# Clip-on front power assist for manual wheelchairs

**Who and why**
- The buyers are loan services. They lend units out, refit them to the next chair and repair them in their own workshops.
- Ramps tire the users, and the chair's casters catch on gravel and kerbs.

**What it must do**
- Drive at 36 V and 250 W. Pull 185 N, enough for 150 kg all-up on a 6° slope.
- Reach at least 9 km/h on the level, and reverse.
- Hold 3 km/h down the same slope, even with a full battery.
- Keep the casters off the floor while driving. Raise the chair's front (45 kg on the unit) by 30 mm at the front tubes within 15 s, with the user seated and no hand effort.
- Leave steering to the push rims, including turns on the spot.
- Take 40 mm kerbs: down, and up with a push on the rims.
- Cover 12 km on the level per charge.
- Battery comes off without tools and stays under 300 Wh for air travel.

**What it fits**
- Upright front tubes, 28.6 mm in diameter, 280 to 370 mm apart, 400 mm ahead of the rear axle.
- Attachment height is 310 to 350 mm above the floor with the casters down.
- One person docks and undocks it without tools.

**Limits**
- 11 kg with battery.
- 600 x 420 x 500 mm for a car boot.
- Rain and road splash, -10 to 35 °C.
- Wear parts changed with hand tools; bearings and seals in standard sizes.

**Business**
- 200 units a year, at no more than €2,000 each to make.
- The maker is a small machining and assembly shop. Its tooling money covers a few hand-sized tools, and two fitters do all assembly.

The designer's answer:

## What one front wheel has to carry

The chair's front puts 45 kg, or 440 N, on the unit. On 6°, 150 kg pulls back with 150 × 9.81 × sin 6° = 154 N. Rolling resistance of 2% adds 29 N, which agrees with the 185 N asked. At a wheel radius of 127 mm that is 23.5 N m, and it needs a friction of 185/440 = 0.42.

For strength I assume two cases: a bump of twice the wheel load plus the slope's pull, and a kerb drop of 4.5 times the wheel load.

## Four choices that shape it

| Question | Taken | Set aside, and why |
|---|---|---|
| Steering | Wheel with free rollers round its rim | Fixed plain wheel: a turn on the spot scrubs 440 × 0.7 = 308 N, 0.75 m from the rear axle. That is 230 N m, or 420 N at rims 0.55 m apart. Driven swivel wheel: with 40 mm of trail it sweeps a 167 mm radius near the feet when reversed |
| Drive | Hub motor geared 5:1 | Direct drive: 23.5/4.6 = 5.1 times the active material, 4.0 kg instead of 0.79 |
| Lift | Motor, screw and crank | Hand lever of 300 mm: 109 N m needs 360 N |
| Covers | Printed | Moulded: large tools spread over 200 units a year, against the cost aim and the tooling limit |

## A wheel that slides sideways

Two rows of 12 rollers stand half a pitch apart, so one row bridges the other's gaps. Each roller sits in its own fork, held by two rim screws, so a worn one is changed singly.

Inside the hub, a 24-tooth sun drives four 48-tooth planets on a fixed carrier and a 120-tooth ring. The slope puts 23.5/0.075/4 = 78 N on each mesh. At the planets' roots that is 78/(12 × 1.25 × 0.36) = 14 MPa, half of what warm acetal bears reversed; the peak gives 23.

The motor's 4.6 N m gives 22 N m at the wheel, with 38 N m at peak. There is no freewheel, so the wheel reverses and brakes.

## Raising the front without a hand

The arm turns on a pivot 212 mm behind and 220 mm above the axle. Lift travel is -10° to +20°. At -10° the wheel stands 247 mm ahead of the pivot and asks 440 × 0.247 = 109 N m. The crank's lever is 49.8 mm there, so the screw pulls 2.2 kN. With a Tr10 x 2 screw at 36% efficiency, that takes 2,180 × 0.002/(2π × 0.36) = 1.9 N m of the gear motor's 2.8. Below 50% the screw holds itself, so no brake is needed.

A kerb drop gives 4.5 × 109/0.0498 = 9.8 kN on a thrust bearing rated 15 kN static. Hard braking reverses the load, and a thrust nut on the same screw takes it.

A sprung 10 mm pin ties the crank to the bracket, 32.5 mm from the pivot. A kerb drop puts 4.5 × 109/0.0325 = 15.1 kN across it, or 192 MPa, so its 420 steel must be hardened. Pulled, it lets the arm fold. The raised chair jams it, so it can't drop its rider.

## A crossbar that is twisted

Two bar halves slide 50 mm each in a central sleeve, which sets the tubes' spacing from 278 to 378 mm. At lift 0, about the driving height from the lowest dock, each bar is twisted by 440 × 0.272/2 = 60 N m at rest, 151 in a bump and 270 off a kerb. In the 28 x 8 section that is 211, 531 and 950 MPa. Aluminium 7075 yields near 500, so the bars are 42CrMo4 at 40 HRC, which yields at 1,100. At -10° the kerb case would rise to about 1,070, which leaves nothing for notches.

A block stays clamped on each tube. The jaw's stepped tongue finds its socket from 4 mm high or low, and a sprung lever drops a tooth into the block.

## Battery, brake heat and leads

Twenty cells in 10S2P give 36 V, 5 Ah and 180 Wh. The battery slides up out of the arm's head when two side buttons are pressed.

A full battery can't take braking energy, so two 6.8 ohm resistors do: 2 × 43.9²/6.8 = 567 W. Their finned sinks lie inside the cheeks, in the wheel's wind, and shed an estimated 2.2 W/K.

Motor leads leave through the hollow axle and climb one cheek in a channel. They enter a gasketed board box through slit rubber. No lead reaches the crossbar. The lock sensor's lead swings with the crank.

## Pieces and how they are made

| Pieces | Material | Process, and what it asks |
|---|---|---|
| Bars | 42CrMo4 | Milled, hardened; round roots |
| Bracket, sleeve, crank, lift beam | 7075 | Milled; cutter radii in corners |
| Jaws, blocks, dock levers | 6061 | Milled; left and right mirrored |
| Pivot shaft, lift rod | 7075 | Turned |
| Side plates, rim rings | 6061 | Laser cut; flat |
| Hub drum, covers, rotor bell | 6061 | Turned; one cover serves both sides |
| Axle | 42CrMo4 | Turned, hardened, ground |
| Sun; ring gear | C45 | Hobbed; shaped right through |
| Planets | Acetal | Hobbed |
| Roller forks, 4,800 a year | PA6-GF30 | Moulded; 1.2° draft, even walls |
| Roller tyres; axle caps | NR; EPDM | Moulded in small tools |
| Arm covers, guards, battery case | PA12 | Printed; no draft |
| Brake sinks | 6063 | Extruded, sawn, milled; constant fins |

Bought: motor stator and magnet ring, gear motor, lead screw, cells, protection board, resistors, relays, sensors, bearings, bushes, seals and screws.

## Building and repairing it

1. Pin the rollers into their forks; build the hub, then the rim.
2. Build the lift actuator and close the two side plates round it.
3. With the frame closed, fit rear cover, wheel, brake sinks, board tray, front covers, handle, battery and side covers.
4. Lay the bars on the bracket and screw the sleeve over them; fit the jaws.
5. Set the arm between the bracket's lugs, then push in the pivot shaft and fit the lock pin.

The wheel drops out of open slots in the plates. Its leads must first be unplugged inside the board box, which costs the workshop time.

## Check against the brief

- **36 V, 250 W:** met, ten 3.6 V cells in series and a motor rated 250 W.
- **185 N on 6°:** to be tested. The peak of 38 N m covers the 23.5, but that is 7% over the continuous 22, so long climbs may overheat the motor: a gearing 7% shorter, which leaves 9.3 km/h, has to be worked out. Uphill, weight also shifts to the rear wheels, so the tread needs more grip than 0.42.
- **9 km/h and reverse:** met, 209 rpm gives 10 km/h.
- **3 km/h downhill:** to be tested. About 155 W reaches the sinks at 6 km/h. At 35 °C they shed 45 × 2.2 = 99 W below their 80 °C limit, which is 3.8 km/h. Above that the processor slows the chair.
- **30 mm in 15 s:** met in time, not shown in height. From the highest dock the chair tips back 5° and its tubes rise 34 mm at the stop, but the limit switch ends the stroke 1 mm sooner, at 31. The tread sinks 2 mm, which lowers the tubes by about 1 and leaves 30 before the bars twist, so a longer lift travel is needed. The full 24 mm stroke at 2.33 mm/s takes 10.3 s.
- **Casters off the floor:** met, the screw holds the raised chair.
- **Steering by the rims:** to be tested.
- **40 mm kerbs:** missed in a drop, climbing to be tested. Climbing asks 440 × 0.0925 = 41 N m against 38, and a grip of 92.5/87 = 1.06 at the edge, so the rims must help. In a drop the bars aren't shown to hold: at -10° they stay below yield by only 3%, on an assumed load and without notches. Thicker ones have to be worked out, which a drop test must confirm. The bar-to-jaw joint opens above 180 N m, against 270, or 270 × 1,070/950 = 304 at -10°. Its screws must clamp twice as hard, since 304/180 = 1.7 leaves nothing for a harder drop; larger ones, and room for them in bar and jaw, have to be worked out.
- **12 km:** to be tested. 162 Wh at 75% efficiency against 30 N gives 14.6 km, with a tenth kept for lowering.
- **Battery:** met, 180 Wh, two buttons.
- **Tubes and dock height:** met, 278 to 378 mm apart, from 307 mm up, on tubes with a free end: each block is a closed ring that slides on. Missed on tubes without one: block and liner must each be made in two halves that close round the tube and stay shut in a kerb drop, which costs room and weight.
- **Docking without tools:** met while the battery has charge, by two sprung levers, missed in undocking once it is dead, as told below. Whether one person can line up both tongues has to be tried. Resetting the width takes a hex key.
- **11 kg:** to be tested. 8.8 kg is specified, but a piece-by-piece estimate comes near 10 kg, so the first unit is to be weighed.
- **Boot size:** met, at most 545 x 364 x 451 mm over the lift's travel, bars in and docks included.
- **Rain, splash and cold:** to be tested.
- **Repair:** met for the rollers, whose forks come off with two screws each. Bearings and shaft seals are standard sizes, but are pressed in and take a puller.
- **€2,000:** not costed, nor are the tools and two fitters' hours for 200 units a year; all must be before release. Printed covers, few moulds and shared left and right pieces serve it.

Two more trade-offs: there is no friction brake, so the chair's own brakes park it. If the power failed on a slope, only the rider's hands would slow the chair, so two relays on the main board close without current and short the motor's phases. Holding 6° takes 154 - 29 = 125 N, which is 15.9 N m at the wheel and 15.9 × 0.95/5 = 3.0 at the motor. At 36 V and 109 rad/s the motor gives 0.33 N m per ampere, so the contacts carry about 9 A of their 16. Whether this holds the chair on 6°, at what speed, and how the contacts bear the surge at 10 km/h have to be tested, and a dead unit will drag when pushed.

With a dead battery, a helper must tip the chair back to free the lock pin. To spare a seated rider that, the lift screw must also turn by hand; its access and effort have to be worked out.

The model that follows doesn't have the larger jaw screws, the thicker bars, the longer lift travel, the shorter gearing, the split blocks or the hand-turned lift screw yet. Release waits for all six, for the costing, for a drop test of bars, jaw joints and split blocks, and for trials of relays and hand lowering with a loaded chair.

design.py (build123d, millimetres) builds the pieces and their assembly, and ends with product, the parts list, where each made piece names the folder of its shop programs. Its other words: bodies: what moves as one, the first standing still; joins: how the copies of a body hold; joints: a tree, each at 0 in the pose drawn; stops: copies that meet at the end of a range; loops: pins that close a linkage; couples: gears, screws, belts and cables; followers: pushed along until they touch; springs: their two ends; cables: drawn only; order: each copy with the way it comes from, and how far; show: about six seconds of the product at work; stands: false if it is held, hung or bolted down; mounted: what a wall, door or bench holds; part_of: the larger machine; carries: the load of its use; yearly: how many are made in a year; spec: the ratings, loads, sizes and flows of such a product; drives: what moves each axis; tools: tool points with their payload; unit: two parts of one bought reducer or screw. Part 1 of 5:

FILE: design.py
"""A clip-on front power assist for manual wheelchairs."""

import functools
import math

from build123d import *


# ---------------------------------------------------------------- axes
WHEEL_R = 127
LEAN = 33  # the arm's front face, from upright
# Arm pieces stand in the arm's frame: origin on the axle, x to its front, z up the arm. Pairs are (x, z).
PIVOT = (-57.5, 300)
LIFT_RANGE = (-10, 20)
FOLD_RANGE = (-68, 24.2)  # with the lock pin out, until the arm meets the bracket
WIDTH_TRAVEL = 50  # a side

# ---------------------------------------------------------------- skin
WALL = 2.5
SEAM = 0.15  # half the gap between two covers
ARM_HALF, CENTRE_HALF = 62, 41  # side faces; seams of the covers between them
FRONT_X, CREASE_X, FRONT_HALF = 60.5, 42.5, 44  # front face, and the facets beside it
FACET_R, CROWN_R = (8, 7), 2  # the facets' rear and front edges are rounded, and those of the battery's crown
TIP_R = 45
HEAD_R, BROW_R, BROW_ANGLE = 42.5, 56, 112  # the head's two arcs meet at this angle
TOP_Z, TOP_REAR_X, TOP_FRONT_X, TOP_EDGE_Z = 294.5, 6, 44, 282.5  # the battery's crown
CHEEK_Z = 97  # the cheeks are open below this
NECK = [(-104, 290), (-113, 291)]
BELLY = [(-131, 244, 25), (-77.5, 156, 60), (-77, 117, 15), (-88, 103, 3), (-68, 73, 80)]  # x, z, radius
CREASE = [(-44.5, -20), (-57.5, 168), (-137, 308.5)]  # the rear bevel starts here
CREASE_R, BEVEL_SLOPE = 60, 0.32
BATTERY_SEAM = [(64, 242), (53, 248), (46.5, 255), (41, 263.5), (36.5, 275), (33, 286), (27, 291.5), (17, TOP_Z + 0.5)]
COLLAR_Z, COLLAR_SIDE_Z, COLLAR_PROUD = 217.5, 230, 1.8
LIGHT_L, LIGHT_H = 69, 16
ARCH_R = 134  # wheel guard, inside
HOOD_R, HOOD_RISE, HOOD_HALF, HOOD_ANGLE = 104, 36, 39.5, 31.5
GRIP_AT, GRIP_D, GRIP_BLEND = (-27.5, 328), 16, 2.5  # carry handle
GRIP_UNDER, GRIP_FACING = 3, 228  # its underside is flattened, which leaves 22 for the fingers
SCOOP = [(-59, 338.5), (-24, 299)]  # ends of the finger tray
SCOOP_R, SCOOP_T, SCOOP_PLAY = 46, 1.5, 0.3
DECK_Z = 292
CAP_D, CAP_H = 31, 7
FINGER_GRIPS, FINGER_GRIP_H, FINGER_GRIP_SLOPE = [(260, 19), (250.5, 24)], 7, 10  # z and half length of two scoops in the battery's head
BUTTON_AT, BUTTON_D, BUTTON_DISH, DISH_DEEP = (22.5, 282.5), 7, 17, 1.8
COVER_SCREWS = [(-43.5, 237.5), (-38, 150)]
HANDLE_SCREWS = [(-33, 314), (-9, 286)]

# ---------------------------------------------------------------- frame of the arm
PLATE_Y, PLATE_T = 54, 5
FRONT_SCREWS = [(30, 158), (30, 198)]
COLLAR_SCREWS = [(28, 232)]
REAR_SCREWS = [(-83, 232), (-41, 137)]
GUARD_SCREWS = [(11.5, 30), (11.5, 41)]
SPACERS = [(-40, 219), (-40, 266)]
TRAY_X, TRAY_T, TRAY_Z, TRAY_FLANGE = 6, 2, (145, 266), 21
TRAY_SCREWS = [(-5, 165), (-5, 249)]
SET_SCREW_Y, SET_SCREW_ANGLE, KEY_HOLE_D = -35, 60, 4  # the crank's, which keeps the pivot shaft in
CABLE_X, CABLE_Y, CABLE_WAY = 3, 51, 6  # the motor's leads climb the far cheek here, in a square channel
COOLER_AT, COOLER_SIZE, COOLER_BASE = (-8, 85), (72, 76, 18), 9  # a brake sink inside each cheek
COOLER_SCREWS = [(x, y) for x in (-22, 22) for y in (-34.5, 34.5)]
COOLER_PLACES = [(COOLER_AT[0] + x, COOLER_AT[1] + y) for x, y in COOLER_SCREWS]

# ---------------------------------------------------------------- crossbar
# Bracket, sleeve and bars stand in the pivot's frame: origin on the pivot, x forward, z up.
BAR_X, BAR_T, BAR_Z = -55, 8, (-9, 19)  # the bar's front face is the bracket's back
BRACKET_HALF, BRACKET_Z, LUG_T, WEB_T = 70, (-17, 19), 7, 8.5
LUG_X, LUG_TIP_Z, LUG_R = 20.5, (-14, 13), 6
SHAFT_D, SHAFT_BORE = 20, 12
LOCK_R, LOCK_D, LOCK_TRAVEL = 32.5, 10, 10.5
EYE_R, EYE_BACK = 7, 7  # the crank's boss round the lock pin, and its degrees of backing on the loaded side
TENON_T, TENON_Z, TENON_END = 10, (-9, 12), 84
SLEEVE_T = 15  # stands 7 behind the bar's line, so that the slides carry the lift's moment
LIP_T = 8  # the bracket's lip under the tenons takes the sleeve bolts, whose holes so end short of the lugs' roots
# Detent and stop pin sit in each tenon's inner end, which isn't twisted; their dimples and groove are in the sleeve. Pairs are (y, z).
DETENT_AT, DETENT_PITCH, DETENT_D = (5.5, -2), 10, 2
STOP_AT, STOP_D, STOP_L, STOP_W, STOP_DEEP = (5.5, 7), 3, 12, 3.4, 2.4
WIDTH_SCREW_AT = (62, -2)  # y, z; clamps the tenon to the bracket
SLEEVE_SCREWS = [(y, 15.2) for y in (-54, -36, 36, 54)]
# At full width a 2 g bump on a slope prises the lower land with 7.2 kN; two M5 lie over the tenon's last 19.5 mm.
SLEEVE_BOLTS = [(y, -13) for y in (-65.5, -53.5, 53.5, 65.5)]

# ---------------------------------------------------------------- pods
# A pod stands in its own frame: origin on the chair's tube, level with the pivot, y outward.
TUBE_AT = (-134.5, 139)  # from the pivot
TUBE_D, LINER_D, LINER_TOP = 28.6, 32, 18  # 1 1/8 inch wheelchair frame tube
POD_TOP, POD_BOTTOM, POD_EDGE_R = 21, -13, 2
POD_REAR, POD_SPLIT, POD_HALF, POD_END_HALF = -37, 44, 43, 38
JAW_X = BAR_X - BAR_T - TUBE_AT[0]  # the jaw's front face
JAW_INNER_Y, JAW_KNEE_Y, JAW_OUTER_Y = -21, 13, 31
LEVER_W, LEVER_Z, LEVER_PIVOT, LEVER_LIFT = 6, 13, (-9, 17), 8
TAIL_Y, TAIL_RISE = -13, 2  # the lever's tail stands up for a fingertip
TOOTH_X, TOOTH_Y, TOOTH_H = (32.5, 39.5), (30.5, 35.3), 3.5
TIP_LEAD = 2.5  # the lever's tip leads in sideways, under its pad
PAD_Z = POD_TOP - 2  # the lever's end reaches the block's edge above this
# The tongue is stepped: its nose finds the socket from 4 mm high or low, and its root's land is in the mouth before the lever meets the block.
TONGUE_X, TONGUE_Y, TONGUE_Z, NOSE_Z = 19.5, (-26, 18), (-9, 10), (-7, 8)
ROOT_LAND, NOSE_LAND = 12, 5
NOSE_LEAD, NOSE_PLAN, RAMP = 2.2, (5, 3), 30  # lead-ins in height and in plan, and their slope
JAW_GRIP_X, JAW_GRIP_Z = 82, (-17.5, 24)
JAW_SCREWS = [(-14, -6), (0, -6)]  # y, z; two M6 at 10 kN keep the joint shut to 180 N m
BAR_HEEL_Z, JAW_KNEE_R = -14, 8  # bar and jaw meet on 28 x 24 under the grip
JAW_GRIP_SCREWS = [(1, 14.5), (-7.5, 7.5)]

# ---------------------------------------------------------------- wheel
# Wheel pieces stand on the axle: z along it from the wheel's middle, y up the arm.
ROLLERS, ROW_Z, ROLLER_AXIS_R = 12, 15, 113
ROLLER_HALF, FORK_HALF, FORK_R = 21.6, 22.8, 10.6
COLLAR_DROP = 2.3  # the forks' collars stand inward of the rollers' axes, 3 under the tread, which sinks 2 under load
CORE_D, CORE_HALF, ROLLER_PIN_D, ROLLER_PIN_L = 13, ROLLER_HALF, 6, 58
ROLLER_KNURL = 4.5  # the pin's last end bites in its fork
RIM_Z, RIM_T, RIM_R, RIM_HOLE_R = 22.5, 4, (85.5, 97.5), 92
RIM_SEAM = ((75, 255), 0.2, 0.3)  # two lines across each ring: angles, width, depth
BOSS_Z, BOSS_R, BOSS_FOOT_R = 37, 49, 60
DRUM_R, DRUM_Z, DRUM_FLANGE_Z = (84, 87), 16.5, 2


# ---------------------------------------------------------------- helpers
X, Y, Z = Vector(1, 0, 0), Vector(0, 1, 0), Vector(0, 0, 1)
LOW = (Align.CENTER, Align.CENTER, Align.MIN)
PITCH = {2.5: 0.45, 3: 0.5, 4: 0.7, 5: 0.8, 6: 1, 8: 1.25}
CLEAR = {2.5: 2.9, 3: 3.4, 4: 4.5, 5: 5.5, 6: 6.6}
SINK = 2.24  # ISO 10642 head, in diameters


def polar(radius, angle, centre=(0, 0)):
    return (centre[0] + radius * math.cos(math.radians(angle)), centre[1] + radius * math.sin(math.radians(angle)))


def at(origin, way, across=None):
    """The place whose z points along way."""
    return Plane(origin, x_dir=across, z_dir=way).location


def side_plane(y):
    """For sketches in (x, z); it looks toward -y."""
    return Plane.XZ.offset(-y)


def outline(*corners):
    """A face through corners (x, y) or (x, y, radius)."""
    with BuildSketch() as face:
        with BuildLine():
            Polyline(*[c[:2] for c in corners], close=True)
        make_face()
        for corner in corners:
            if len(corner) > 2:
                fillet(face.vertices().sort_by_distance((*corner[:2], 0))[0], corner[2])
    flat = face.sketch.face()
    return flat if flat.normal_at().Z > 0 else -flat


def slab(face, y0, y1, mode=Mode.ADD):
    """Extrudes a face in (x, z) from y0 to y1."""
    return extrude(side_plane(y0) * face, amount=abs(y1 - y0), dir=Y * (y1 - y0), mode=mode)


def layer(face, z0, z1, mode=Mode.ADD):
    """Extrudes a face in (x, y) from z0 to z1."""
    return extrude(Plane.XY.offset(z0) * face, amount=abs(z1 - z0), dir=Z * (z1 - z0), mode=mode)


def block(xs, ys, zs, mode=Mode.ADD):
    with Locations((sum(xs) / 2, sum(ys) / 2, sum(zs) / 2)):
        Box(*(abs(b - a) for a, b in (xs, ys, zs)), mode=mode)


def post(origin, way, d, length, mode=Mode.ADD):
    with Locations(at(origin, way)):
        Cylinder(d / 2, length, align=LOW, mode=mode)


def spin(profile, mode=Mode.ADD):
    """Revolves corners (r, z) about z."""
    return revolve(Plane.XZ * outline(*profile), Axis.Z, mode=mode)


def turned(profile):
    with BuildPart() as part:
        spin(profile)
    return part.part


def tube(outside, bore, z0, z1, edge=0.3):
    """The profile of a bush with broken edges."""
    a, b = bore / 2, outside / 2
    return [(a + edge, z0), (b - edge, z0), (b, z0 + edge), (b, z1 - edge), (b - edge, z1), (a + edge, z1), (a, z1 - edge), (a, z0 + edge)]


def drilled(origin, way, d, depth, **more):
    """A hole from origin along way. more: countersink (diameter), ream, blind, point (180 for a flat floor)."""
    return {"at": tuple(origin), "along": tuple(way), "d": d, "depth": depth, **more}


def sunk(origin, way, screw, depth):
    return drilled(origin, way, CLEAR[screw], depth, countersink=round(SINK * screw, 2))


def tapped(origin, way, screw, depth, blind=False):
    """depth is the thread's; a blind hole is drilled three pitches further."""
    pitch = PITCH[screw]
    return drilled(origin, way, round(screw - pitch, 2), depth + 3 * pitch * blind, tap=screw, tap_depth=depth, blind=blind)


def hole_profile(hole):
    r, depth = hole["d"] / 2, hole["depth"]
    mouth = [(r, 0)]
    if "tap" in hole:
        mouth = [(hole["tap"] / 2, 0), (hole["tap"] / 2, hole["tap_depth"])] + [(r, hole["tap_depth"])] * hole["blind"]
    if "countersink" in hole:
        mouth = [(hole["countersink"] / 2, 0), (r, hole["countersink"] / 2 - r)]
    wall = [(r, depth)] if mouth[-1][1] < depth else []
    return [(0, 0), *mouth, *wall, (0, depth + 0.6 * r * hole.get("blind", False))]


def cut_holes(holes):
    add([turned(hole_profile(h)).moved(at(h["at"], h["along"])) for h in holes], mode=Mode.SUBTRACT)


def threads(holes):
    return [{"male": False, "d": h["tap"], "pitch": PITCH[h["tap"]], "from": h["at"], "to": tuple(Vector(h["at"]) + Vector(h["along"]) * h["tap_depth"])} for h in holes if "tap" in h]


def ramp_run(rise):
    return rise / math.tan(math.radians(RAMP))


def hull(*circles):
    """The face that two circles (x, y, radius) and their tangents enclose."""
    (x0, y0, r0), (x1, y1, r1) = circles
    way, lean = math.degrees(math.atan2(y1 - y0, x1 - x0)), math.degrees(math.acos((r0 - r1) / math.hypot(x1 - x0, y1 - y0)))
    with BuildSketch() as face:
        with BuildLine():
            CenterArc((x0, y0), r0, way + lean, 360 - 2 * lean)
            CenterArc((x1, y1), r1, way - lean, 2 * lean)
            for angle in (way - lean, way + lean):
                Line(polar(r0, angle, (x0, y0)), polar(r1, angle, (x1, y1)))
        make_face()
    return face.sketch.face()


def flatted(d, flats):
    with BuildSketch() as face:
        Circle(d / 2)
        Rectangle(flats, d, mode=Mode.INTERSECT)
    return face.sketch.face()


def gear_outline(module, teeth, backlash, tip=1, root=1.25):
    """Involute teeth at 20 degrees, the first on +x."""
    pitch = module * teeth / 2
    base, involute = pitch * math.cos(math.radians(20)), lambda a: math.tan(a) - a
    half = lambda r: math.degrees((math.pi * module / 2 - backlash) / (2 * pitch) + involute(math.radians(20)) - involute(math.acos(min(base / r, 1))))
    bottom, top = pitch - root * module, pitch + tip * module
    flank = [max(base, bottom), (max(base, bottom) + top) / 2, top]
    arc = lambda *points: Edge.make_three_point_arc(*[polar(*p) for p in points])
    edges, step = [], 360 / teeth
    for angle in (step * k for k in range(teeth)):
        for s in (-1, 1):
            edges.append(arc(*[(r, angle + s * half(r)) for r in flank]))
            if bottom < base:
                edges.append(Edge.make_line(*[polar(r, angle + s * half(base)) for r in (bottom, base)]))
        edges.append(arc((top, angle - half(top)), (top, angle), (top, angle + half(top))))
        edges.append(arc((bottom, angle + half(bottom)), (bottom, angle + step / 2), (bottom, angle + step - half(bottom))))
    face = Face(Wire(edges))
    return face if face.normal_at().Z > 0 else -face


def other_hand(part):
    with BuildPart() as other:
        add(part.mirror(Plane.XZ))
    return other.part


# ---------------------------------------------------------------- the arm's skin
BROW_AT = polar(HEAD_R - BROW_R, BROW_ANGLE, PIVOT)
INSERT_D, INSERT_L = 4, 4  # M3 heat-set insert
BATTERY_X, BATTERY_HALF, BATTERY_Z = (6.5, 51.4), 49, (138, 274.8)  # the cell case
MOUTH_Z = 272  # the bay is open to the side covers above this
GROOVE_X, GROOVE_W, GROOVE_DEEP, GUIDE_PLAY = 30.8, 7.4, 1.8, 0.3  # the case slides on two rails
EJECT_AT, EJECT_FLOOR, EJECT_RANGE = (46, 36), 124, (-0.5, 6)  # x, y of two sprung pins that throw the battery up
EJECT_STEM, EJECT_FLOOR_T, EJECT_PEG, EJECT_HEAD = 3, 1.5, 3, 1.5
DRAIN_AT, DRAIN_D = (-67, 25), 5  # x, y: the arm's lowest inside corner
ANTENNA_Z, ANTENNA_Y = 215, -15  # bonded inside the rear cover, away from metal
LUG_HALF = 13  # the battery's connector lug
LAP, LAP_T, LAP_PLAY = 3, 1.2, 0.2  # the middle covers reach under their neighbours' edges
WIPER_T, WIPER_BITE, WIPER_BACK = 2, 0.3, -3.5  # a rubber lip under the deck shuts the slot round the battery's head
HOSE_D, HOSE_BORE, HOSE_BEND, SPOUT_BORE, HOSE_GRIP = 8, 6, 14, 4, 6  # the finger tray drains out of the arm's back
HOSE_Y, HOSE_Z, HOSE_X = (-47.6, -33.5), (302, 279), (-72, -94, -112)
TRAY_BEAD = 0.6  # sealant between the finger tray and each cheek


@functools.cache
def arm_side():
    """The arm seen from the side."""
    with BuildSketch() as side:
        Circle(TIP_R)
        add(outline((TIP_R, 0), (FRONT_X, CHEEK_Z), (FRONT_X, TOP_EDGE_Z, 3), (TOP_FRONT_X, TOP_Z, 4), (TOP_REAR_X, TOP_Z), PIVOT, *NECK, *BELLY, (-TIP_R, 0)))
        with BuildLine():
            CenterArc(BROW_AT, BROW_R, 20, BROW_ANGLE - 20)
            CenterArc(PIVOT, HEAD_R, BROW_ANGLE, 170 - BROW_ANGLE)
            Polyline(polar(HEAD_R, 170, PIVOT), NECK[0], (TOP_REAR_X, NECK[0][1]), (TOP_REAR_X, TOP_Z), polar(BROW_R, 20, BROW_AT))
        make_face()
    return side.sketch.face()


@functools.cache
def arm_inside(depth):
    with BuildSketch() as inside:
        add(arm_side())
        offset(amount=-depth)
    return inside.sketch.face()


def arm_section(depth=0, proud=0):
    """The arm seen along its length, depth under the skin."""
    knee = depth * math.tan(math.radians(22.5))
    half = [(-150, ARM_HALF - depth), (CREASE_X - knee, ARM_HALF - depth, FACET_R[0] - depth), (FRONT_X + proud - depth, FRONT_HALF - knee, FACET_R[1] - depth)]
    return outline(*half, *[(x, -y, *r) for x, y, *r in reversed(half)])


@functools.cache
def bevel(depth):
    """What the rear bevel takes off the +y side."""
    with BuildPart() as wedge:
        with BuildLine(side_plane(ARM_HALF - depth)) as path:
            FilletPolyline(*CREASE, radius=CREASE_R)
        run = Vector(CREASE[1][0] - CREASE[0][0], 0, CREASE[1][1] - CREASE[0][1])
        start = Plane((CREASE[0][0], ARM_HALF - depth, CREASE[0][1]), x_dir=Y, z_dir=run)
        sweep(start * outline((5 * BEVEL_SLOPE, -5), (-50 * BEVEL_SLOPE, 50), (5, 50), (5, -5)), path.wire())
    return wedge.part


@functools.cache
def skin(depth=0):
    """The arm's outer body; with depth, the room inside it, which is open at the cheeks."""
    with BuildSketch() as side:
        add(arm_inside(depth) if depth else arm_side())
        if depth:
            add(outline((-100, -60), (70, -60), (70, CHEEK_Z), (0, CHEEK_Z), (-100, BELLY[3][1] + 2)))
    with BuildPart() as body:
        slab(side.sketch, depth - ARM_HALF, ARM_HALF - depth)
        if not depth:
            faces = body.faces().filter_by(Axis.Y)
            fillet([e for f in faces for e in f.edges() if e.center().Z > TOP_Z + 1], 2)
        layer(arm_section(depth), -70, 350, Mode.INTERSECT)
        add([bevel(depth), bevel(depth).mirror(Plane.XZ)], mode=Mode.SUBTRACT)
    return body.part


def above_seam(drop=0):
    """What the battery's head takes of the skin."""
    with BuildSketch() as region:
        with BuildLine():
            seam = [(x - drop, z - drop) for x, z in BATTERY_SEAM]
            Spline(*seam)
            Polyline(seam[-1], (seam[-1][0], 310), (70, 310), (70, seam[0][1]), seam[0])
        make_face()
    return region.sketch


def above_collar(drop=0):
    slope = (COLLAR_SIDE_Z - COLLAR_Z) / (FRONT_X - 1 - CREASE_X)
    return outline((70, COLLAR_Z - drop), (FRONT_X - 1, COLLAR_Z - drop), (CREASE_X - drop, COLLAR_SIDE_Z + (slope - 1) * drop), (CREASE_X - drop, 300), (70, 300))


def insert_bosses(places, y0, d=9):
    """Bosses that reach the side plates on both sides, each with the seat of a heat-set insert."""
    for x, z in places:
        for s in (-1, 1):
            post((x, s * y0, z), Y * s, d, PLATE_Y - y0)
            post((x, s * PLATE_Y, z), Y * -s, INSERT_D, INSERT_L + 1.5, Mode.SUBTRACT)


def light_slot(grow=0):
    with BuildSketch() as slot:
        with Locations((0, COLLAR_Z)):
            SlotOverall(LIGHT_L + 2 * grow, LIGHT_H + 2 * grow)
    return slot.sketch


def across_front(face, x0, x1, mode=Mode.ADD):
    """Extrudes a face in (y, z) from x0 to x1."""
    extrude(Plane.YZ.offset(x0) * face, amount=x1 - x0, dir=X, mode=mode)


@functools.cache
def side_shell():
    inner = ARM_HALF - WALL
    with BuildPart() as cover:
        add(skin())
        add(skin(WALL), mode=Mode.SUBTRACT)
        block((-150, 80), (-70, CENTRE_HALF + SEAM), (-60, 360), Mode.SUBTRACT)
        block((TOP_REAR_X, 70), (0, inner), (MOUTH_Z, 300), Mode.SUBTRACT)  # the battery's mouth
        slab(above_seam(SEAM), 0, 70, Mode.SUBTRACT)
        slab(above_collar(SEAM), 0, 70, Mode.SUBTRACT)
        post((PIVOT[0], ARM_HALF, PIVOT[1]), Y, 28, 0.8)  # thrust pad
        post((PIVOT[0], inner, PIVOT[1]), Y, 30.6, 1, Mode.SUBTRACT)
        post((PIVOT[0], inner, PIVOT[1]), Y, SHAFT_D + 0.6, 5, Mode.SUBTRACT)
        post((0, inner, 0), Y, CAP_D - 4.6, 5, Mode.SUBTRACT)
        for x, z in COVER_SCREWS:
            post((x, inner, z), -Y, 10, inner - PLATE_Y - PLATE_T)
        cut_holes([sunk((x, ARM_HALF, z), -Y, 2.5, 3) for x, z in COVER_SCREWS])
        post((HANDLE_SCREWS[0][0], inner, HANDLE_SCREWS[0][1]), Y, 6, WALL, Mode.SUBTRACT)
        cut_holes([drilled((BUTTON_AT[0], ARM_HALF, BUTTON_AT[1]), -Y, BUTTON_D + 0.5, WALL)])
        with Locations(at((BUTTON_AT[0], ARM_HALF, BUTTON_AT[1]), -Y)):
            Cone(BUTTON_DISH / 2, BUTTON_D / 2 + 0.25, DISH_DEEP, align=LOW, mode=Mode.SUBTRACT)  # finger dish
        ramp = outline((inner, BUTTON_AT[1] + 5), (inner + 1.7, BUTTON_AT[1] + 9), (inner + 1.7, TOP_Z + 1), (inner, TOP_Z + 1))
        across_front(ramp, BUTTON_AT[0] - BUTTON_D / 2 - 1, BUTTON_AT[0] + BUTTON_D / 2 + 1, Mode.SUBTRACT)  # leads the button in
    return cover.part


def eye_slot(r, swing=(0, 0), centre=PIVOT):
    """The boss round the lock pin, or its way through the arm's side as the arm lifts."""
    with BuildSketch() as slot:
        with BuildLine(mode=Mode.PRIVATE) as arc:
            CenterArc(centre, LOCK_R, 180 - LEAN - EYE_BACK + swing[0], EYE_BACK + swing[1] - swing[0])
        SlotArc(arc.line.edge(), 2 * r)
    return slot.sketch.face()


# The side covers stand as they lean in the product, which is how they fit the printer.
def make_left_cover():
    with BuildPart() as cover:
        add(side_shell(), rotation=(0, -LEAN, 0))
    return cover.part


def make_right_cover():
    with BuildPart() as upright:
        add(other_hand(side_shell()))
        slab(eye_slot(EYE_R + 0.4, LIFT_RANGE), WALL - ARM_HALF, -ARM_HALF - 1, Mode.SUBTRACT)  # behind the lug
    with BuildPart() as cover:
        add(upright.part, rotation=(0, -LEAN, 0))
    return cover.part


def hood(depth, start, stop):
    """The swelling that follows the wheel out of the front cover."""
    with BuildPart() as part:
        radial = Plane((0, 0, 0), x_dir=(math.sin(math.radians(start)), 0, math.cos(math.radians(start))), z_dir=(-math.cos(math.radians(start)), 0, math.sin(math.radians(start))))
        with BuildSketch(radial):
            with Locations((HOOD_R, 0)):
                Ellipse(HOOD_RISE - depth, HOOD_HALF - depth, rotation=180)
        revolve(axis=Axis.Y, revolution_arc=stop - start)
    return part.part


def wings(z0, z1, x0, t):
    """Walls behind the facets, between the battery and the side plates."""
    reach, inner = FRONT_X + FRONT_HALF - (WALL + 0.25) * math.sqrt(2), FRONT_X - WALL
    back = reach - t * math.sqrt(2)
    wing = outline((x0, PLATE_Y), (reach - PLATE_Y, PLATE_Y), (inner - 0.3, reach - inner + 0.3), (inner - 0.3, CENTRE_HALF - SEAM), (inner + 1, CENTRE_HALF - SEAM),
                   (inner + 1, CENTRE_HALF - 2), (inner - 2.3, CENTRE_HALF - 2), (inner - 2.3, back - inner + 2.3), (back - PLATE_Y + t, PLATE_Y - t), (x0, PLATE_Y - t))
    layer(wing, z0, z1)
    layer(wing.mirror(Plane.XZ), z0, z1)


def rails(z0, z1):
    """They guide the battery on to its plug."""
    half, crest = GROOVE_W / 2 - GUIDE_PLAY, BATTERY_HALF - GROOVE_DEEP + GUIDE_PLAY
    for s in (-1, 1):
        block((25, 35), (s * (BATTERY_HALF + GUIDE_PLAY), s * PLATE_Y), (z0, z1))
        slab(outline((GROOVE_X - half, z0), (GROOVE_X + half, z0), (GROOVE_X + half, z1 - 5), (GROOVE_X + 1, z1), (GROOVE_X - 1, z1), (GROOVE_X - half, z1 - 5)), s * crest, s * (BATTERY_HALF + GUIDE_PLAY))


def make_front_cover():
    half, floor = CENTRE_HALF - SEAM, BATTERY_Z[0]
    with BuildPart() as swelling:
        block((FRONT_X - WALL, FRONT_X), (-70, 70), (60, COLLAR_Z - SEAM))
        add(hood(0, 15, 60))
        block((-10, FRONT_X - WALL), (-70, 70), (0, 200), Mode.SUBTRACT)
        foot = [e for e in swelling.edges() if abs(e.center().X - FRONT_X) < 1e-3 and abs(e.center().Y) < HOOD_HALF + 1 and 70 < e.center().Z < 140]
        fillet(foot, 12)
    with BuildPart() as cover:
        add(swelling.part)
        add(hood(WALL, 10, 65), mode=Mode.SUBTRACT)
        slab(outline((50, CHEEK_Z), (FRONT_X + 0.5, CHEEK_Z), polar(150, 90 - HOOD_ANGLE), (90, COLLAR_Z), (50, COLLAR_Z)), -half, half, Mode.INTERSECT)
        wings(floor - WALL, 205, 20, 2)
        wings(205, COLLAR_Z - SEAM, 40, LAP_T)
        rails(floor, 205)
        x, y = EJECT_AT
        for s in (-1, 1):  # the battery's seat, and cups for its ejectors
            block((22, x), (s * 38, s * PLATE_Y), (floor - WALL, floor))
            layer(outline((x - 5, s * (y - 4.8), 4.5), (FRONT_X - 1, s * (y - 4.8)), (FRONT_X - 1, s * (y + 4.8)), (x - 5, s * (y + 4.8), 4.5)), EJECT_FLOOR - EJECT_FLOOR_T, floor - 1)
            post((x, s * y, EJECT_FLOOR), Z, 7.4, floor - EJECT_FLOOR, Mode.SUBTRACT)
            post((x, s * y, EJECT_FLOOR), Z, 5.3, EJECT_PEG)
            post((x, s * y, EJECT_FLOOR - EJECT_FLOOR_T), Z, EJECT_STEM + 0.3, EJECT_FLOOR_T + EJECT_PEG, Mode.SUBTRACT)
        insert_bosses(FRONT_SCREWS, BATTERY_HALF + GUIDE_PLAY)
        across_front(light_slot(0.2), FRONT_X - WALL, FRONT_X, Mode.SUBTRACT)
    return cover.part


LIGHT_BOARD_X, LIGHT_BOARD_T, LIGHT_SCREW_Y, LIGHT_SCREW_Z = 54.5, 1, 33, 231


def make_collar():
    with BuildPart() as collar:
        layer(arm_section(0, COLLAR_PROUD), COLLAR_Z, 270)
        layer(arm_section(WALL), COLLAR_Z, 270, Mode.SUBTRACT)
        slab(above_collar(-SEAM), -70, 70, Mode.INTERSECT)
        slab(above_seam(SEAM), -70, 70, Mode.SUBTRACT)
        wings(COLLAR_Z + SEAM, COLLAR_Z + 6, 40, LAP_T)
        wings(COLLAR_Z + 6, 240, 22, 4)
        eave = LIGHT_BOARD_Z + LIGHT_BOARD_SIZE[1] / 2 + 1
        block((BATTERY_X[1] + 0.6, FRONT_X - 1), (2 - CENTRE_HALF, CENTRE_HALF - 2), (eave, eave + 1.5))  # leads drips past the light board
        rails(COLLAR_Z + 6, 245)
        insert_bosses(COLLAR_SCREWS, BATTERY_HALF + GUIDE_PLAY)
        across_front(light_slot(0.2), FRONT_X - WALL - 3, FRONT_X + 2, Mode.SUBTRACT)
        for s in (-1, 1):
            post((LIGHT_BOARD_X + LIGHT_BOARD_T, s * LIGHT_SCREW_Y, LIGHT_SCREW_Z), X, 5.5, 3)
            post((LIGHT_BOARD_X + LIGHT_BOARD_T, s * LIGHT_SCREW_Y, LIGHT_SCREW_Z), X, 1.7, 5.9, Mode.SUBTRACT)
    return collar.part


def key_shape(grow=0):
    with BuildSketch() as key:
        add(light_slot(grow - 1.5))
        split(bisect_by=Plane.XZ.offset(grow - COLLAR_Z - 0.8), keep=Keep.BOTTOM)
    return key.sketch


KEY_T, KEY_SWITCH = 2, (221.2, 10, 7, 4.8)  # the switch's room: z, width, height, depth


def make_light_bar():
    face = FRONT_X + COLLAR_PROUD
    with BuildPart() as bar:
        across_front(light_slot(), FRONT_X - WALL, face)
        across_front(light_slot(2), FRONT_X - WALL - 1, FRONT_X - WALL)  # flange, bonded behind the covers
        block((FRONT_X, face), (-LIGHT_L, LIGHT_L), (200, COLLAR_Z - 0.2), Mode.SUBTRACT)
        across_front(key_shape(0.15), face - KEY_T, face, Mode.SUBTRACT)
        across_front(key_shape(-1), FRONT_X - WALL - 1, face, Mode.SUBTRACT)
        z, wide, high, deep = KEY_SWITCH
        block((LIGHT_BOARD_X, LIGHT_BOARD_X + LIGHT_BOARD_T + deep), (-wide / 2, wide / 2), (z - high / 2, z + high / 2), Mode.SUBTRACT)
    return bar.part


def make_power_key():
    with BuildPart() as key:
        extrude(key_shape(), amount=KEY_T, dir=Z)
    return key.part


GUARD_LAP = (-70, -60)  # the wheel guard is bonded under the rear cover's lip here


def drains():
    x, y = DRAIN_AT
    for s in (-1, 1):
        post((x - 7, s * y, 108), (0.5, 0, 1), DRAIN_D, 20, Mode.SUBTRACT)


def make_rear_cover():
    half = CENTRE_HALF - SEAM
    with BuildSketch() as belly:
        add(arm_side())
        add(arm_inside(WALL), mode=Mode.SUBTRACT)
        Circle(ARCH_R + WALL + 2)
        add(arm_side(), mode=Mode.INTERSECT)
        add(outline((-150, 90), (GUARD_LAP[1], 90), (GUARD_LAP[1], 280), (NECK[0][0] - 0.2, 280), (NECK[0][0] - 0.2, 295), (-150, 295)), mode=Mode.INTERSECT)
        Circle(ARCH_R, mode=Mode.SUBTRACT)
        add(guard_section(), mode=Mode.SUBTRACT)
    with BuildSketch() as lap:
        add(arm_inside(WALL - 0.5))
        add(arm_inside(WALL + LAP_PLAY + LAP_T), mode=Mode.SUBTRACT)
        add(outline((-150, 130), (GUARD_LAP[0], 130), (GUARD_LAP[0], 200), (NECK[0][0] - 1, 270), (NECK[0][0] - 1, 295), (-150, 295)), mode=Mode.INTERSECT)
    with BuildPart() as cover:
        slab(belly.sketch, -half, half)
        for s in (-1, 1):
            slab(lap.sketch, s * (half - WALL), s * half)
            slab(lap.sketch & arm_inside(WALL + LAP_PLAY), s * half, s * (half + LAP))
        foot, (x, z) = NECK[0][1] - 3 - LAP_PLAY, NECK[0]
        slab(outline((x - 0.2, z - 1), (x - 2, z - 1), (x - 2, foot - LAP_T), (x + 4.5, foot - LAP_T), (x + 4.5, foot), (x - 0.2, foot)), -half, half)  # laps the handle's foot
        outlet, (x, z) = Vector(HOSE_X[2], HOSE_Y[1], HOSE_Z[1]), REAR_SCREWS[0]
        with BuildPart(mode=Mode.ADD):
            for s in (-1, 1):
                slab(outline((x + 3, z + 3), (x - 50, z), (x - 50, z - 30), (x + 3, z - 3)), s * (half - WALL), s * half)  # ears
            post(outlet, -X, HOSE_D, 8)
            slab(arm_inside(1), -half, half, Mode.INTERSECT)
        post(outlet, X, HOSE_BORE + 0.2, HOSE_GRIP)
        post(outlet + X * HOSE_GRIP, -X, SPOUT_BORE, 20, Mode.SUBTRACT)
        insert_bosses(REAR_SCREWS[:1], half - WALL)
        drains()
    return cover.part


def guard_section():
    with BuildSketch() as section:
        Circle(ARCH_R + WALL)
        add(outline((GUARD_LAP[0], 90), (FRONT_X - WALL - 3, 90), (FRONT_X - WALL - 3, 200), (GUARD_LAP[0], 200)), mode=Mode.INTERSECT)
    return section.sketch


def make_wheel_guard():
    with BuildPart() as guard:
        slab(guard_section(), 0.2 - PLATE_Y, PLATE_Y - 0.2)
        add(skin(WALL + 0.3), mode=Mode.INTERSECT)
        insert_bosses(REAR_SCREWS[1:], 45, 14)
        post((0, -70, 0), Y, 2 * ARCH_R, 140, Mode.SUBTRACT)
        for s in (-1, 1):
            block((-18, CABLE_X + CABLE_WAY / 2 + 1), (s * 40, s * 70), (120, 150), Mode.SUBTRACT)  # the motor's and the brake's leads pass here
            block((EJECT_AT[0] - 6.5, 70), (s * (EJECT_AT[1] - 5.2), s * (EJECT_AT[1] + 5.2)), (110, 140), Mode.SUBTRACT)  # for the ejectors' cups
        drains()
    return guard.part


def scoop_arc():
    """The finger tray's centre, and the angles of its ends."""
    (x0, z0), (x1, z1) = SCOOP
    half = math.degrees(math.asin(math.hypot(x1 - x0, z1 - z0) / 2 / SCOOP_R))
    middle = math.degrees(math.atan2(z1 - z0, x1 - x0)) - 90
    return polar(-SCOOP_R * math.cos(math.radians(half)), middle, ((x0 + x1) / 2, (z0 + z1) / 2)), middle - half, middle + half


def scoop_band(r0, r1, a0, a1):
    centre = scoop_arc()[0]
    with BuildSketch() as band:
        with BuildLine():
            CenterArc(centre, r0, a0, a1 - a0)
            CenterArc(centre, r1, a0, a1 - a0)
            Line(polar(r0, a0, centre), polar(r1, a0, centre))
            Line(polar(r0, a1, centre), polar(r1, a1, centre))
        make_face()
    return band.sketch


def key_hole():
    """Where a hex key passes the finger tray on its way to the crank's set screw: the angle on the tray."""
    centre = scoop_arc()[0]
    off = math.dist(PIVOT, centre) * math.sin(math.radians(SET_SCREW_ANGLE) - math.atan2(centre[1] - PIVOT[1], centre[0] - PIVOT[0]))
    return SET_SCREW_ANGLE + 180 - math.degrees(math.asin(off / (SCOOP_R + SCOOP_T / 2))) - 360


SCOOP_HALF = CENTRE_HALF - SEAM - TRAY_BEAD
BASIN = polar(SCOOP_R - SPOUT_BORE / 2, 270 - LEAN, scoop_arc()[0])  # the finger tray's lowest place


def scoop_section():
    _, first, last = scoop_arc()
    return scoop_band(SCOOP_R, SCOOP_R + SCOOP_T, first + SCOOP_PLAY, last - SCOOP_PLAY)


def make_finger_tray():
    centre = scoop_arc()[0]
    (x, z), (dx, dz) = polar(SCOOP_R - 1, key_hole(), centre), polar(1, key_hole())
    with BuildPart() as tray:
        slab(scoop_section(), -SCOOP_HALF, SCOOP_HALF)
        post((x, SET_SCREW_Y, z), (dx, 0, dz), KEY_HOLE_D, SCOOP_T + 2, Mode.SUBTRACT)  # behind the near cheek
    return tray.part


def make_handle():
    centre, first, last = scoop_arc()
    half, seat = CENTRE_HALF - SEAM, SCOOP_R + SCOOP_T
    with BuildSketch() as rim:  # the head's back, and the deck before the tray
        add(arm_side())
        add(arm_inside(WALL), mode=Mode.SUBTRACT)
        add(outline((NECK[0][0] + 0.1, NECK[0][1] - 3), (-70, NECK[0][1] - 3), (SCOOP[0][0], 330), (SCOOP[0][0], 350), (NECK[0][0] + 0.1, 350)), mode=Mode.INTERSECT)
        add(scoop_band(seat, seat + 2, first - 2, first + 5))
        add(scoop_band(SCOOP_R, seat + 2, first - 2.5, first))
        add(scoop_band(seat, seat + 2, last - 5, last + 1))
        x, z = polar(seat, last + 1, centre)
        add(outline((x, z), (x + 8, DECK_Z), (TOP_REAR_X, DECK_Z), (TOP_REAR_X, DECK_Z - WALL), (x + 7, DECK_Z - WALL), polar(seat + 2, last - 1, centre)))
    with BuildSketch() as cheek:
        add(arm_inside(WALL + 0.2))
        add(outline((-110, 292), (-90, 292), (-57, 320.5), (-39, 301.5), (-24, 281), (TOP_REAR_X, 281), (TOP_REAR_X, 350), (-110, 350)), mode=Mode.INTERSECT)
        add(outline(PIVOT, *[polar(60, angle, PIVOT) for angle in (122, 160, 200)]) & Pos(*PIVOT) * Circle(LOCK_R + SENSOR_D, mode=Mode.PRIVATE), mode=Mode.SUBTRACT)  # the lock's sensor swings here
    with BuildSketch() as grip, Locations(Pos(*GRIP_AT) * Rot(0, 0, GRIP_FACING)):
        Circle(GRIP_D / 2)
        Rectangle(GRIP_D, GRIP_D, align=(Align.MIN, Align.CENTER), mode=Mode.SUBTRACT)
        Ellipse(GRIP_UNDER, GRIP_D / 2)
    with BuildPart() as bar:
        slab(grip.sketch, -half, half)
        for s in (-1, 1):
            post((GRIP_AT[0], s * half, GRIP_AT[1]), Y * s, 2 * GRIP_D, 1)
        fillet([e for e in bar.edges() if abs(abs(e.center().Y) - half) < 1e-3 and e.length < 2 * GRIP_D], GRIP_BLEND)
        slab(arm_side(), -half, half, Mode.INTERSECT)
    with BuildPart() as handle:
        slab(rim.sketch, -half, half)
        for s in (-1, 1):
            slab(cheek.sketch, s * half, s * (half + WALL))
            with BuildPart():
                slab(rim.sketch, s * (half - 1), s * (half + WALL))
                block((WIPER_BACK, TOP_REAR_X), (s * half, s * (PLATE_Y - 0.3)), (DECK_Z - WALL, DECK_Z))  # carries the wiper out to the plates
                slab(arm_inside(WALL + 0.2), -PLATE_Y, PLATE_Y, Mode.INTERSECT)
        add(bar.part)
        insert_bosses(HANDLE_SCREWS, half + 1)
        block((PLUG_X[0] - 3, 10), (-LUG_HALF - 0.5, LUG_HALF + 0.5), (280, 300), Mode.SUBTRACT)
        block((WIPER_BACK - 0.2, 10), (-PLATE_Y, PLATE_Y), (280, DECK_Z - WALL), Mode.SUBTRACT)
        (x, z), reach = BASIN, -HOSE_Y[0] - half
        post((x, -half, z), -Y, HOSE_D - 1, reach + HOSE_D / 2)  # the drain's elbow
        post((x, HOSE_Y[0], z), -Z, HOSE_D - 0.6, z - HOSE_Z[0])
        post((x, HOSE_Y[0], HOSE_Z[0]), -Z, HOSE_BORE + 0.2, HOSE_GRIP)
        post((x, -half, z), -Y, SPOUT_BORE, reach + SPOUT_BORE / 2 + 0.5, Mode.SUBTRACT)
        post((x, HOSE_Y[0], z), -Z, SPOUT_BORE - 0.2, z - HOSE_Z[0] + HOSE_GRIP, Mode.SUBTRACT)
    return handle.part


def deck_seal_outline():
    lip, lug, plate = BATTERY_X[0] + WIPER_BITE, LUG_HALF - WIPER_BITE, PLATE_Y - 0.3
    half = [(PLUG_X[0] - 2 + WIPER_BITE, lug), (lip, lug), (lip, HEAD_HALF), (3.3, HEAD_HALF), (3.3, plate), (WIPER_BACK, plate), (WIPER_BACK, LUG_HALF + 6), (PLUG_X[0] - 8, LUG_HALF + 6)]
    return outline(*half, *[(x, -y) for x, y in reversed(half)])


def make_deck_seal():
    with BuildPart() as seal:
        layer(deck_seal_outline(), 0, WIPER_T)
    return seal.part


def make_axle_cap():
    top, seat, r = ARM_HALF + CAP_H, PLATE_Y + PLATE_T, CAP_D / 2
    with BuildPart() as cap:
        spin([(0, top), (r - 2.1, top), (r - 0.1, top - 2), (r, ARM_HALF), (r - 2.5, ARM_HALF), (r - 2.6, seat), (0, seat)])
        with BuildSketch(Plane.XY.offset(seat)):
            RegularPolygon(8.8, 6, major_radius=False)  # stretches over the M12 axle nut
        extrude(amount=6.3, taper=1, mode=Mode.SUBTRACT)
        post((0, 0, seat), Z, 12.6, 8.3, Mode.SUBTRACT)
    return cap.part


def make_cable_guard():
    half, top = CABLE_WAY / 2, COOLER_AT[1] - COOLER_SIZE[1] / 2 - 0.3
    back = CABLE_Y - half - 1.5
    with BuildPart() as guard:
        block((CABLE_X - half - 1.5, CABLE_X + half + 1.5), (back, PLATE_Y), (25, top))
        slab(hull(*[(x, z, 4.5) for x, z in GUARD_SCREWS]), back, PLATE_Y)
        for x, z in GUARD_SCREWS:
            post((x, PLATE_Y, z), -Y, INSERT_D, INSERT_L + 1.5, Mode.SUBTRACT)
        block((CABLE_X - half, CABLE_X + half), (CABLE_Y - half, PLATE_Y), (20, top), Mode.SUBTRACT)
    return guard.part


# ---------------------------------------------------------------- brake
# A sink stands in its own frame: origin on the plate's inner face, x along its fins, y up the arm, z toward the wheel, whose wind cools it.
# 150 kg down a slope of 6 degrees give 155 W at 6 km/h and 275 W at 10. The two sinks and their plates shed about 2.2 W/K: the first for any
# length of hill, the second for some minutes. From 80 C the processor slows the chair; at 120 C the cut-outs open, and the bridge shorts the motor.
FINS, FIN_T, FIN_PITCH = 14, 1.6, 5
FIN_Y = [COOLER_SIZE[1] / 2 - FIN_T / 2 - FIN_PITCH * k for k in range(FINS)]
POCKET_X, POCKET_HALF, POCKET_DEEP, HOLLOW_X = (-32, 6), 31, 5, (17, 32)
NOTCH_X = (-9.5, 2)  # through both rims: the leads leave at the top, and water at the bottom
WAY_X = (CABLE_X - COOLER_AT[0] - CABLE_WAY / 2, CABLE_X - COOLER_AT[0] + CABLE_WAY / 2)
RESISTOR_AT, RESISTOR_SIZE = (sum(POCKET_X) / 2, FIN_Y[8] - FIN_PITCH / 2), (36, 49, 1.5)  # its screw ends between two fins
CUT_OUT_AT, CUT_OUT_SIZE, PROBE_AT, PROBE_SIZE = (-21, 25), (18, 7.5, 4), (1, 25), (4, 8, 3)
COOLER_HOLES = [tapped((x, y, 0), Z, 3, 6, blind=True) for x, y in COOLER_SCREWS]
RESISTOR_HOLE = tapped((*RESISTOR_AT, POCKET_DEEP), Z, 3, COOLER_BASE - POCKET_DEEP)


def cooler_section():
    """In (y, z)."""
    _, wide, high = COOLER_SIZE
    with BuildSketch() as section:
        Rectangle(wide, COOLER_BASE, align=LOW[1:])
        with Locations(*[(y, 0) for y in FIN_Y]):
            Rectangle(FIN_T, high, align=LOW[1:])
        fillet(section.vertices(), 0.5)
    return section.sketch.face()


def make_brake_sink():
    half = COOLER_SIZE[1] / 2
    with BuildPart() as sink:
        across_front(cooler_section(), -COOLER_SIZE[0] / 2, COOLER_SIZE[0] / 2)
        for x0, x1 in (POCKET_X, HOLLOW_X):
            layer(Pos((x0 + x1) / 2, 0) * rectangle(x1 - x0, 2 * POCKET_HALF, 3.2), 0, POCKET_DEEP, Mode.SUBTRACT)
        block(NOTCH_X, (-half, half), (0, POCKET_DEEP), Mode.SUBTRACT)
        block(WAY_X, (-half, half), (0, CABLE_WAY), Mode.SUBTRACT)
        cut_holes([*COOLER_HOLES, RESISTOR_HOLE])
    return sink.part


# ---------------------------------------------------------------- battery: 10S2P, 36 V, 5 Ah
# Two tiers of 5S2P are welded one by one, open at both ends, and capped by holders; a lead joins them.
CELL_D, CELL_L, CELL_PITCH = 18.4, 65, 19
CELL_X, CELL_Y = (GROOVE_X - CELL_PITCH / 2, GROOVE_X + CELL_PITCH / 2), [CELL_PITCH * k for k in range(-2, 3)]
STRIP_T, STRIP_W, CASE_WALL, HOLDER_T, HOLDER_POSTS = 0.3, 9, 1.6, 1, 6
# Each strip's tab ends in the channel behind the cells, where its lead is soldered. The holders' floors lie between the tiers' tabs, which also
# stand 7 apart, on either side of a walled duct; the leads pass each holder only in its ducts.
TAB_X, TAB_Y, TAB_W, PAIR_TAB = 9.2, 5, 3, 7
DUCTS, DUCT_X, DUCT_W = [y + CELL_PITCH / 2 for y in CELL_Y[:-1]], 14.6, 4
TIER_H = CELL_L + 2 * (STRIP_T + HOLDER_T)
GASKET_T, GASKET_FITTED = 3, 2  # it seals the case, and holds the tiers down
HEAD_Z, CHAMBER_X, CHAMBER_HALF = BATTERY_Z[1] + GASKET_FITTED, (8.6, 44), 33.5
BATTERY_SCREWS = [(47.2, -28.5), (47.2, 28.5), (9.7, -19), (9.7, 19)]  # x, y
BATTERY_SCREW_Z, CASE_BOSS_R = 282, 2.3
BUTTON_TRAVEL, BUTTON_BACK, BUTTON_SEAT, BUTTON_LEAD = 3, 46.5, 35.5, 1.2  # y of the button's back, and of its spring's seat

BUTTON_PIN_Y, BUTTON_PIN_D, BUTTON_PIN_L, BUTTON_NECK = 52, 2, 12, 4  # a cross pin beside the button's neck keeps it in
HEAD_HALF = ARM_HALF - WALL - 0.3
PLUG_X, PLUG_HALF, PLUG_Z = (-8, 0), 10, (254, 268, 284)  # the connector's halves meet at the middle z
PLUG_SCREWS = [(-15, 258.5), (15, 258.5)]  # y, z
BMS_SIZE, BMS_X = (26, 56, 6), 29


def case_outline(depth=0):
    (x0, x1), y, r = BATTERY_X, BATTERY_HALF - depth, CELL_D / 2 + CASE_WALL - depth
    with BuildSketch() as case:
        add(outline((x0 + depth, -y, 4 - depth), (x1 - depth, -y, r), (x1 - depth, y, r), (x0 + depth, y, 4 - depth)))
        with Locations((GROOVE_X, BATTERY_HALF), (GROOVE_X, -BATTERY_HALF)):
            RectangleRounded(GROOVE_W + 1.5 * depth, 2 * (GROOVE_DEEP + depth), 0.3 + depth, mode=Mode.SUBTRACT)
    return case.sketch.face()


def case_room(play=0):
    with BuildSketch() as room:
        add(case_outline(CASE_WALL + play))
        with Locations(*BATTERY_SCREWS):
            Circle(CASE_BOSS_R + play, mode=Mode.SUBTRACT)
        with Locations(*[(x + (2 if x > GROOVE_X else -2), y) for x, y in BATTERY_SCREWS]):
            Rectangle(4, 2 * (CASE_BOSS_R + play), mode=Mode.SUBTRACT)
        with Locations((BATTERY_X[0], 0)):
            Rectangle(2 * (CELL_X[0] - CELL_D / 2 - BATTERY_X[0] - 0.1), 2, mode=Mode.SUBTRACT)  # rib
    return room.sketch.face()


def make_battery_case():  # case and head are sintered from flame-retardant powder
    z0, z1 = BATTERY_Z
    with BuildPart() as case:
        layer(case_outline(), z0, z1)
        for s in (-1, 1):  # the head sits on these ledges when the gasket is squeezed; they shut the buttons' pins in
            block((BATTERY_X[0] + 4, GROOVE_X - GROOVE_W / 2), (s * BATTERY_HALF, s * (BUTTON_PIN_Y + 2)), (z1 - 2, z1))
            block((GROOVE_X + GROOVE_W / 2, CREASE_X - 2), (s * BATTERY_HALF, s * (BUTTON_PIN_Y + 2)), (z1 - 2, z1))
        layer(case_room(), z0 + CASE_WALL, z1, Mode.SUBTRACT)
        cut_holes([drilled((x, y, z1), -Z, 1.7, 10) for x, y in BATTERY_SCREWS])
    return case.part


def chamber_outline():
    """The dry room over the cells; the screws stay outside it."""
    (x0, x1), y = CHAMBER_X, CHAMBER_HALF
    with BuildSketch() as chamber:
        add(outline((x0, -y, 1), (x1, -y, 1), (x1, y, 1), (x0, y, 1)))
        with Locations(*BATTERY_SCREWS):
            Circle(4.4, mode=Mode.SUBTRACT)
    return chamber.sketch.face()


def gasket_outline():
    with BuildSketch() as gasket:
        add(case_outline())
        add(chamber_outline(), mode=Mode.SUBTRACT)
        with Locations(*BATTERY_SCREWS):
            Circle(1.1, mode=Mode.SUBTRACT)
    return gasket.sketch.face()


def make_battery_gasket():
    with BuildPart() as gasket:
        layer(gasket_outline(), 0, GASKET_T)
    return gasket.part


BUTTON_PIN_X = BUTTON_AT[0] - BUTTON_NECK / 2 - BUTTON_PIN_D / 2 - 0.05


def make_battery_head():
    z1, (bx, bz) = BATTERY_Z[1], BUTTON_AT
    with BuildPart() as head:
        layer(arm_section(), COLLAR_Z, TOP_Z)
        slab(outline((0, COLLAR_Z), (FRONT_X, COLLAR_Z), (FRONT_X, TOP_EDGE_Z), (TOP_FRONT_X, TOP_Z, 4), (0, TOP_Z)), -ARM_HALF, ARM_HALF, Mode.INTERSECT)
        fillet([e for e in head.edges() if e.bounding_box().min.Z > TOP_EDGE_Z - 0.1 and (abs(e.center().Y) > 1 or e.center().X > FRONT_X - 0.1)], CROWN_R)
        slab(above_seam(-SEAM), -70, 70, Mode.INTERSECT)
        layer(arm_section(WALL + 0.2), 200, z1, Mode.SUBTRACT)  # the skirt lies outside the case
        block((BATTERY_X[0], CREASE_X - 1), (-HEAD_HALF, HEAD_HALF), (z1, TOP_Z))
        block((PLUG_X[0] - 2, BATTERY_X[0] - 0.3), (-LUG_HALF, LUG_HALF), (TRAY_Z[1] + COLLAR_SEAL_FITTED, HEAD_Z))
        block((PLUG_X[0] - 2, BATTERY_X[0]), (-LUG_HALF, LUG_HALF), (HEAD_Z, DECK_Z))
        block((BATTERY_X[0], BATTERY_X[1] + 0.5), (-BATTERY_HALF - 0.5, BATTERY_HALF + 0.5), (z1, HEAD_Z), Mode.SUBTRACT)  # the gasket's room
        layer(chamber_outline(), HEAD_Z, TOP_Z - WALL - 1, Mode.SUBTRACT)
        for s in (-1, 1):  # the buttons run in blind tunnels
            post((bx, s * BUTTON_SEAT, bz), Y * s, BUTTON_D + 0.4, ARM_HALF, Mode.SUBTRACT)
            post((BUTTON_PIN_X, s * BUTTON_PIN_Y, z1), Z, BUTTON_PIN_D, BUTTON_PIN_L, Mode.SUBTRACT)
        cut_holes([drilled((x, y, TOP_Z), -Z, 2.5, TOP_Z - z1) for x, y in BATTERY_SCREWS])
        cut_holes([drilled((x, y, TOP_Z), -Z, 6.4 if x > GROOVE_X else 4.8, TOP_Z - BATTERY_SCREW_Z) for x, y in BATTERY_SCREWS])
        block((PLUG_X[0] - 0.1, PLUG_X[1] + 0.1), (-PLUG_HALF - 0.1, PLUG_HALF + 0.1), PLUG_Z[1:], Mode.SUBTRACT)
        block((PLUG_X[0] + 1, CHAMBER_X[0] + 1), (-7, 7), (PLUG_Z[2] - 0.5, DECK_Z - 2), Mode.SUBTRACT)  # way for the leads; the socket is potted in its mouth
        for z, half in FINGER_GRIPS:
            scoop = outline((-half, 0), (half, 0), (half, FINGER_GRIP_H, 4), (-half, FINGER_GRIP_H, 4))
            extrude(Plane((FRONT_X - 0.2, 0, z), x_dir=Y, z_dir=X.rotate(Axis.Y, -FINGER_GRIP_SLOPE)) * scoop, amount=3, mode=Mode.SUBTRACT)
    return head.part


def ducts(wall=0):
    with BuildSketch() as lanes, Locations(*[(0, y) for y in DUCTS]):
        Rectangle(2 * (DUCT_X + wall), DUCT_W + 2 * wall)
    return lanes.sketch


def make_cell_holder():
    """A cap for one end of a tier: its floor covers the strips and their tabs, and its posts keep the cells 0.6 apart."""
    side = CELL_PITCH - STRIP_W - 0.4
    with BuildSketch() as floor:
        add(case_room(0.2))
        add(ducts(), mode=Mode.SUBTRACT)
        with Locations((0, BATTERY_HALF), (0, -BATTERY_HALF)):  # the tiers are linked in this corner
            Rectangle(2 * (CELL_X[0] - CELL_D / 2 + 0.3), 2 * (BATTERY_HALF - CELL_Y[-1]), mode=Mode.SUBTRACT)
    with BuildSketch() as posts:
        with Locations(*[(GROOVE_X, y) for y in DUCTS], *[(GROOVE_X + CELL_PITCH, y) for y in DUCTS[1:3]]):
            Rectangle(side, side)
        add(ducts(HOLDER_T))
        add(floor.sketch, mode=Mode.INTERSECT)
        with Locations(*[(x, y) for x in CELL_X for y in CELL_Y]):
            Circle(CELL_D / 2 + 0.05, mode=Mode.SUBTRACT)
    with BuildPart() as holder:
        layer(floor.sketch, 0, HOLDER_T)
        layer(posts.sketch, HOLDER_T, HOLDER_T + HOLDER_POSTS)
    return holder.part


def link_strip_outline():
    with BuildSketch() as strip:
        RectangleRounded(CELL_PITCH + STRIP_W, CELL_PITCH + STRIP_W, 4)
        add(outline((TAB_X - GROOVE_X, TAB_Y - TAB_W / 2, 1), (0, TAB_Y - TAB_W / 2), (0, TAB_Y + TAB_W / 2), (TAB_X - GROOVE_X, TAB_Y + TAB_W / 2, 1)))
        RectangleRounded(CELL_PITCH - STRIP_W, CELL_PITCH - STRIP_W, 1, mode=Mode.SUBTRACT)
    return strip.sketch.face()


def pair_strip_outline():
    """Its tab carries the pack's whole current, and stands in the case's corner."""
    x, y, end, edge = CELL_PITCH / 2, STRIP_W / 2, TAB_X - GROOVE_X, -2 - PAIR_TAB
    return outline((x + y, y, 4), (-x - y, y, 3), (end + 3.5, -2, 1), (end, -2, 1), (end, edge, 1), (-x - y, edge, 2), (-x, -y, 2), (x + y, -y, 4))


def make_link_strip():
    with BuildPart() as strip:
        layer(link_strip_outline(), 0, STRIP_T)
    return strip.part


def make_pair_strip():
    with BuildPart() as strip:
        layer(pair_strip_outline(), 0, STRIP_T)
    return strip.part


BUTTON_GROOVE = (BUTTON_PIN_Y - BUTTON_PIN_D / 2, BUTTON_PIN_Y + BUTTON_PIN_D / 2 + BUTTON_TRAVEL)
BATTERY_BUTTON = [(0, BUTTON_BACK), (BUTTON_D / 2, BUTTON_BACK), (BUTTON_D / 2, BUTTON_GROOVE[0]), (BUTTON_NECK / 2, BUTTON_GROOVE[0]), (BUTTON_NECK / 2, BUTTON_GROOVE[1]), (BUTTON_D / 2, BUTTON_GROOVE[1]),
                  (BUTTON_D / 2, ARM_HALF - BUTTON_LEAD), (BUTTON_D / 2 - BUTTON_LEAD, ARM_HALF), (0, ARM_HALF)]


EJECT_CLIP_Z, EJECT_SHOULDER, EJECT_SEAT = EJECT_FLOOR - EJECT_FLOOR_T - EJECT_RANGE[1], EJECT_FLOOR + EJECT_PEG - EJECT_RANGE[0], BATTERY_Z[0] - EJECT_HEAD
EJECT_GROOVE, EJECT_GROOVE_D = (EJECT_CLIP_Z - 0.65, EJECT_CLIP_Z), 2.3  # for a DIN 6799 clip
EJECT_PIN = [(0, EJECT_CLIP_Z - 2), (1.2, EJECT_CLIP_Z - 2), (EJECT_STEM / 2, EJECT_CLIP_Z - 1.7), (EJECT_STEM / 2, EJECT_GROOVE[0]), *[(EJECT_GROOVE_D / 2, z) for z in EJECT_GROOVE],
             (EJECT_STEM / 2, EJECT_CLIP_Z), (EJECT_STEM / 2, EJECT_SHOULDER), (2.5, EJECT_SHOULDER), (2.5, EJECT_SEAT), (3.5, EJECT_SEAT), (3.5, BATTERY_Z[0]), (0, BATTERY_Z[0])]


def make_battery_button():
    return turned(BATTERY_BUTTON)


def make_eject_pin():
    return turned(EJECT_PIN)


# ---------------------------------------------------------------- bracket and crossbar
LOCK_THREAD = 14  # M14 x 1
BAR_END = TUBE_AT[1] + 7.5
WEB_HOLES = [drilled((BAR_X + WEB_T, y, z), -X, CLEAR[4], WEB_T) for y, z in SLEEVE_SCREWS]
SLIDE_PLAY = 0.08
LIP_X, LIP_TOP, FLOOR_X = BAR_X - LIP_T, TENON_Z[0] - SLIDE_PLAY, BAR_X - TENON_T - 2 * SLIDE_PLAY
WEB_THREADS = [tapped((LIP_X, y, z), X, 5, 10.5, blind=True) for y, z in SLEEVE_BOLTS]
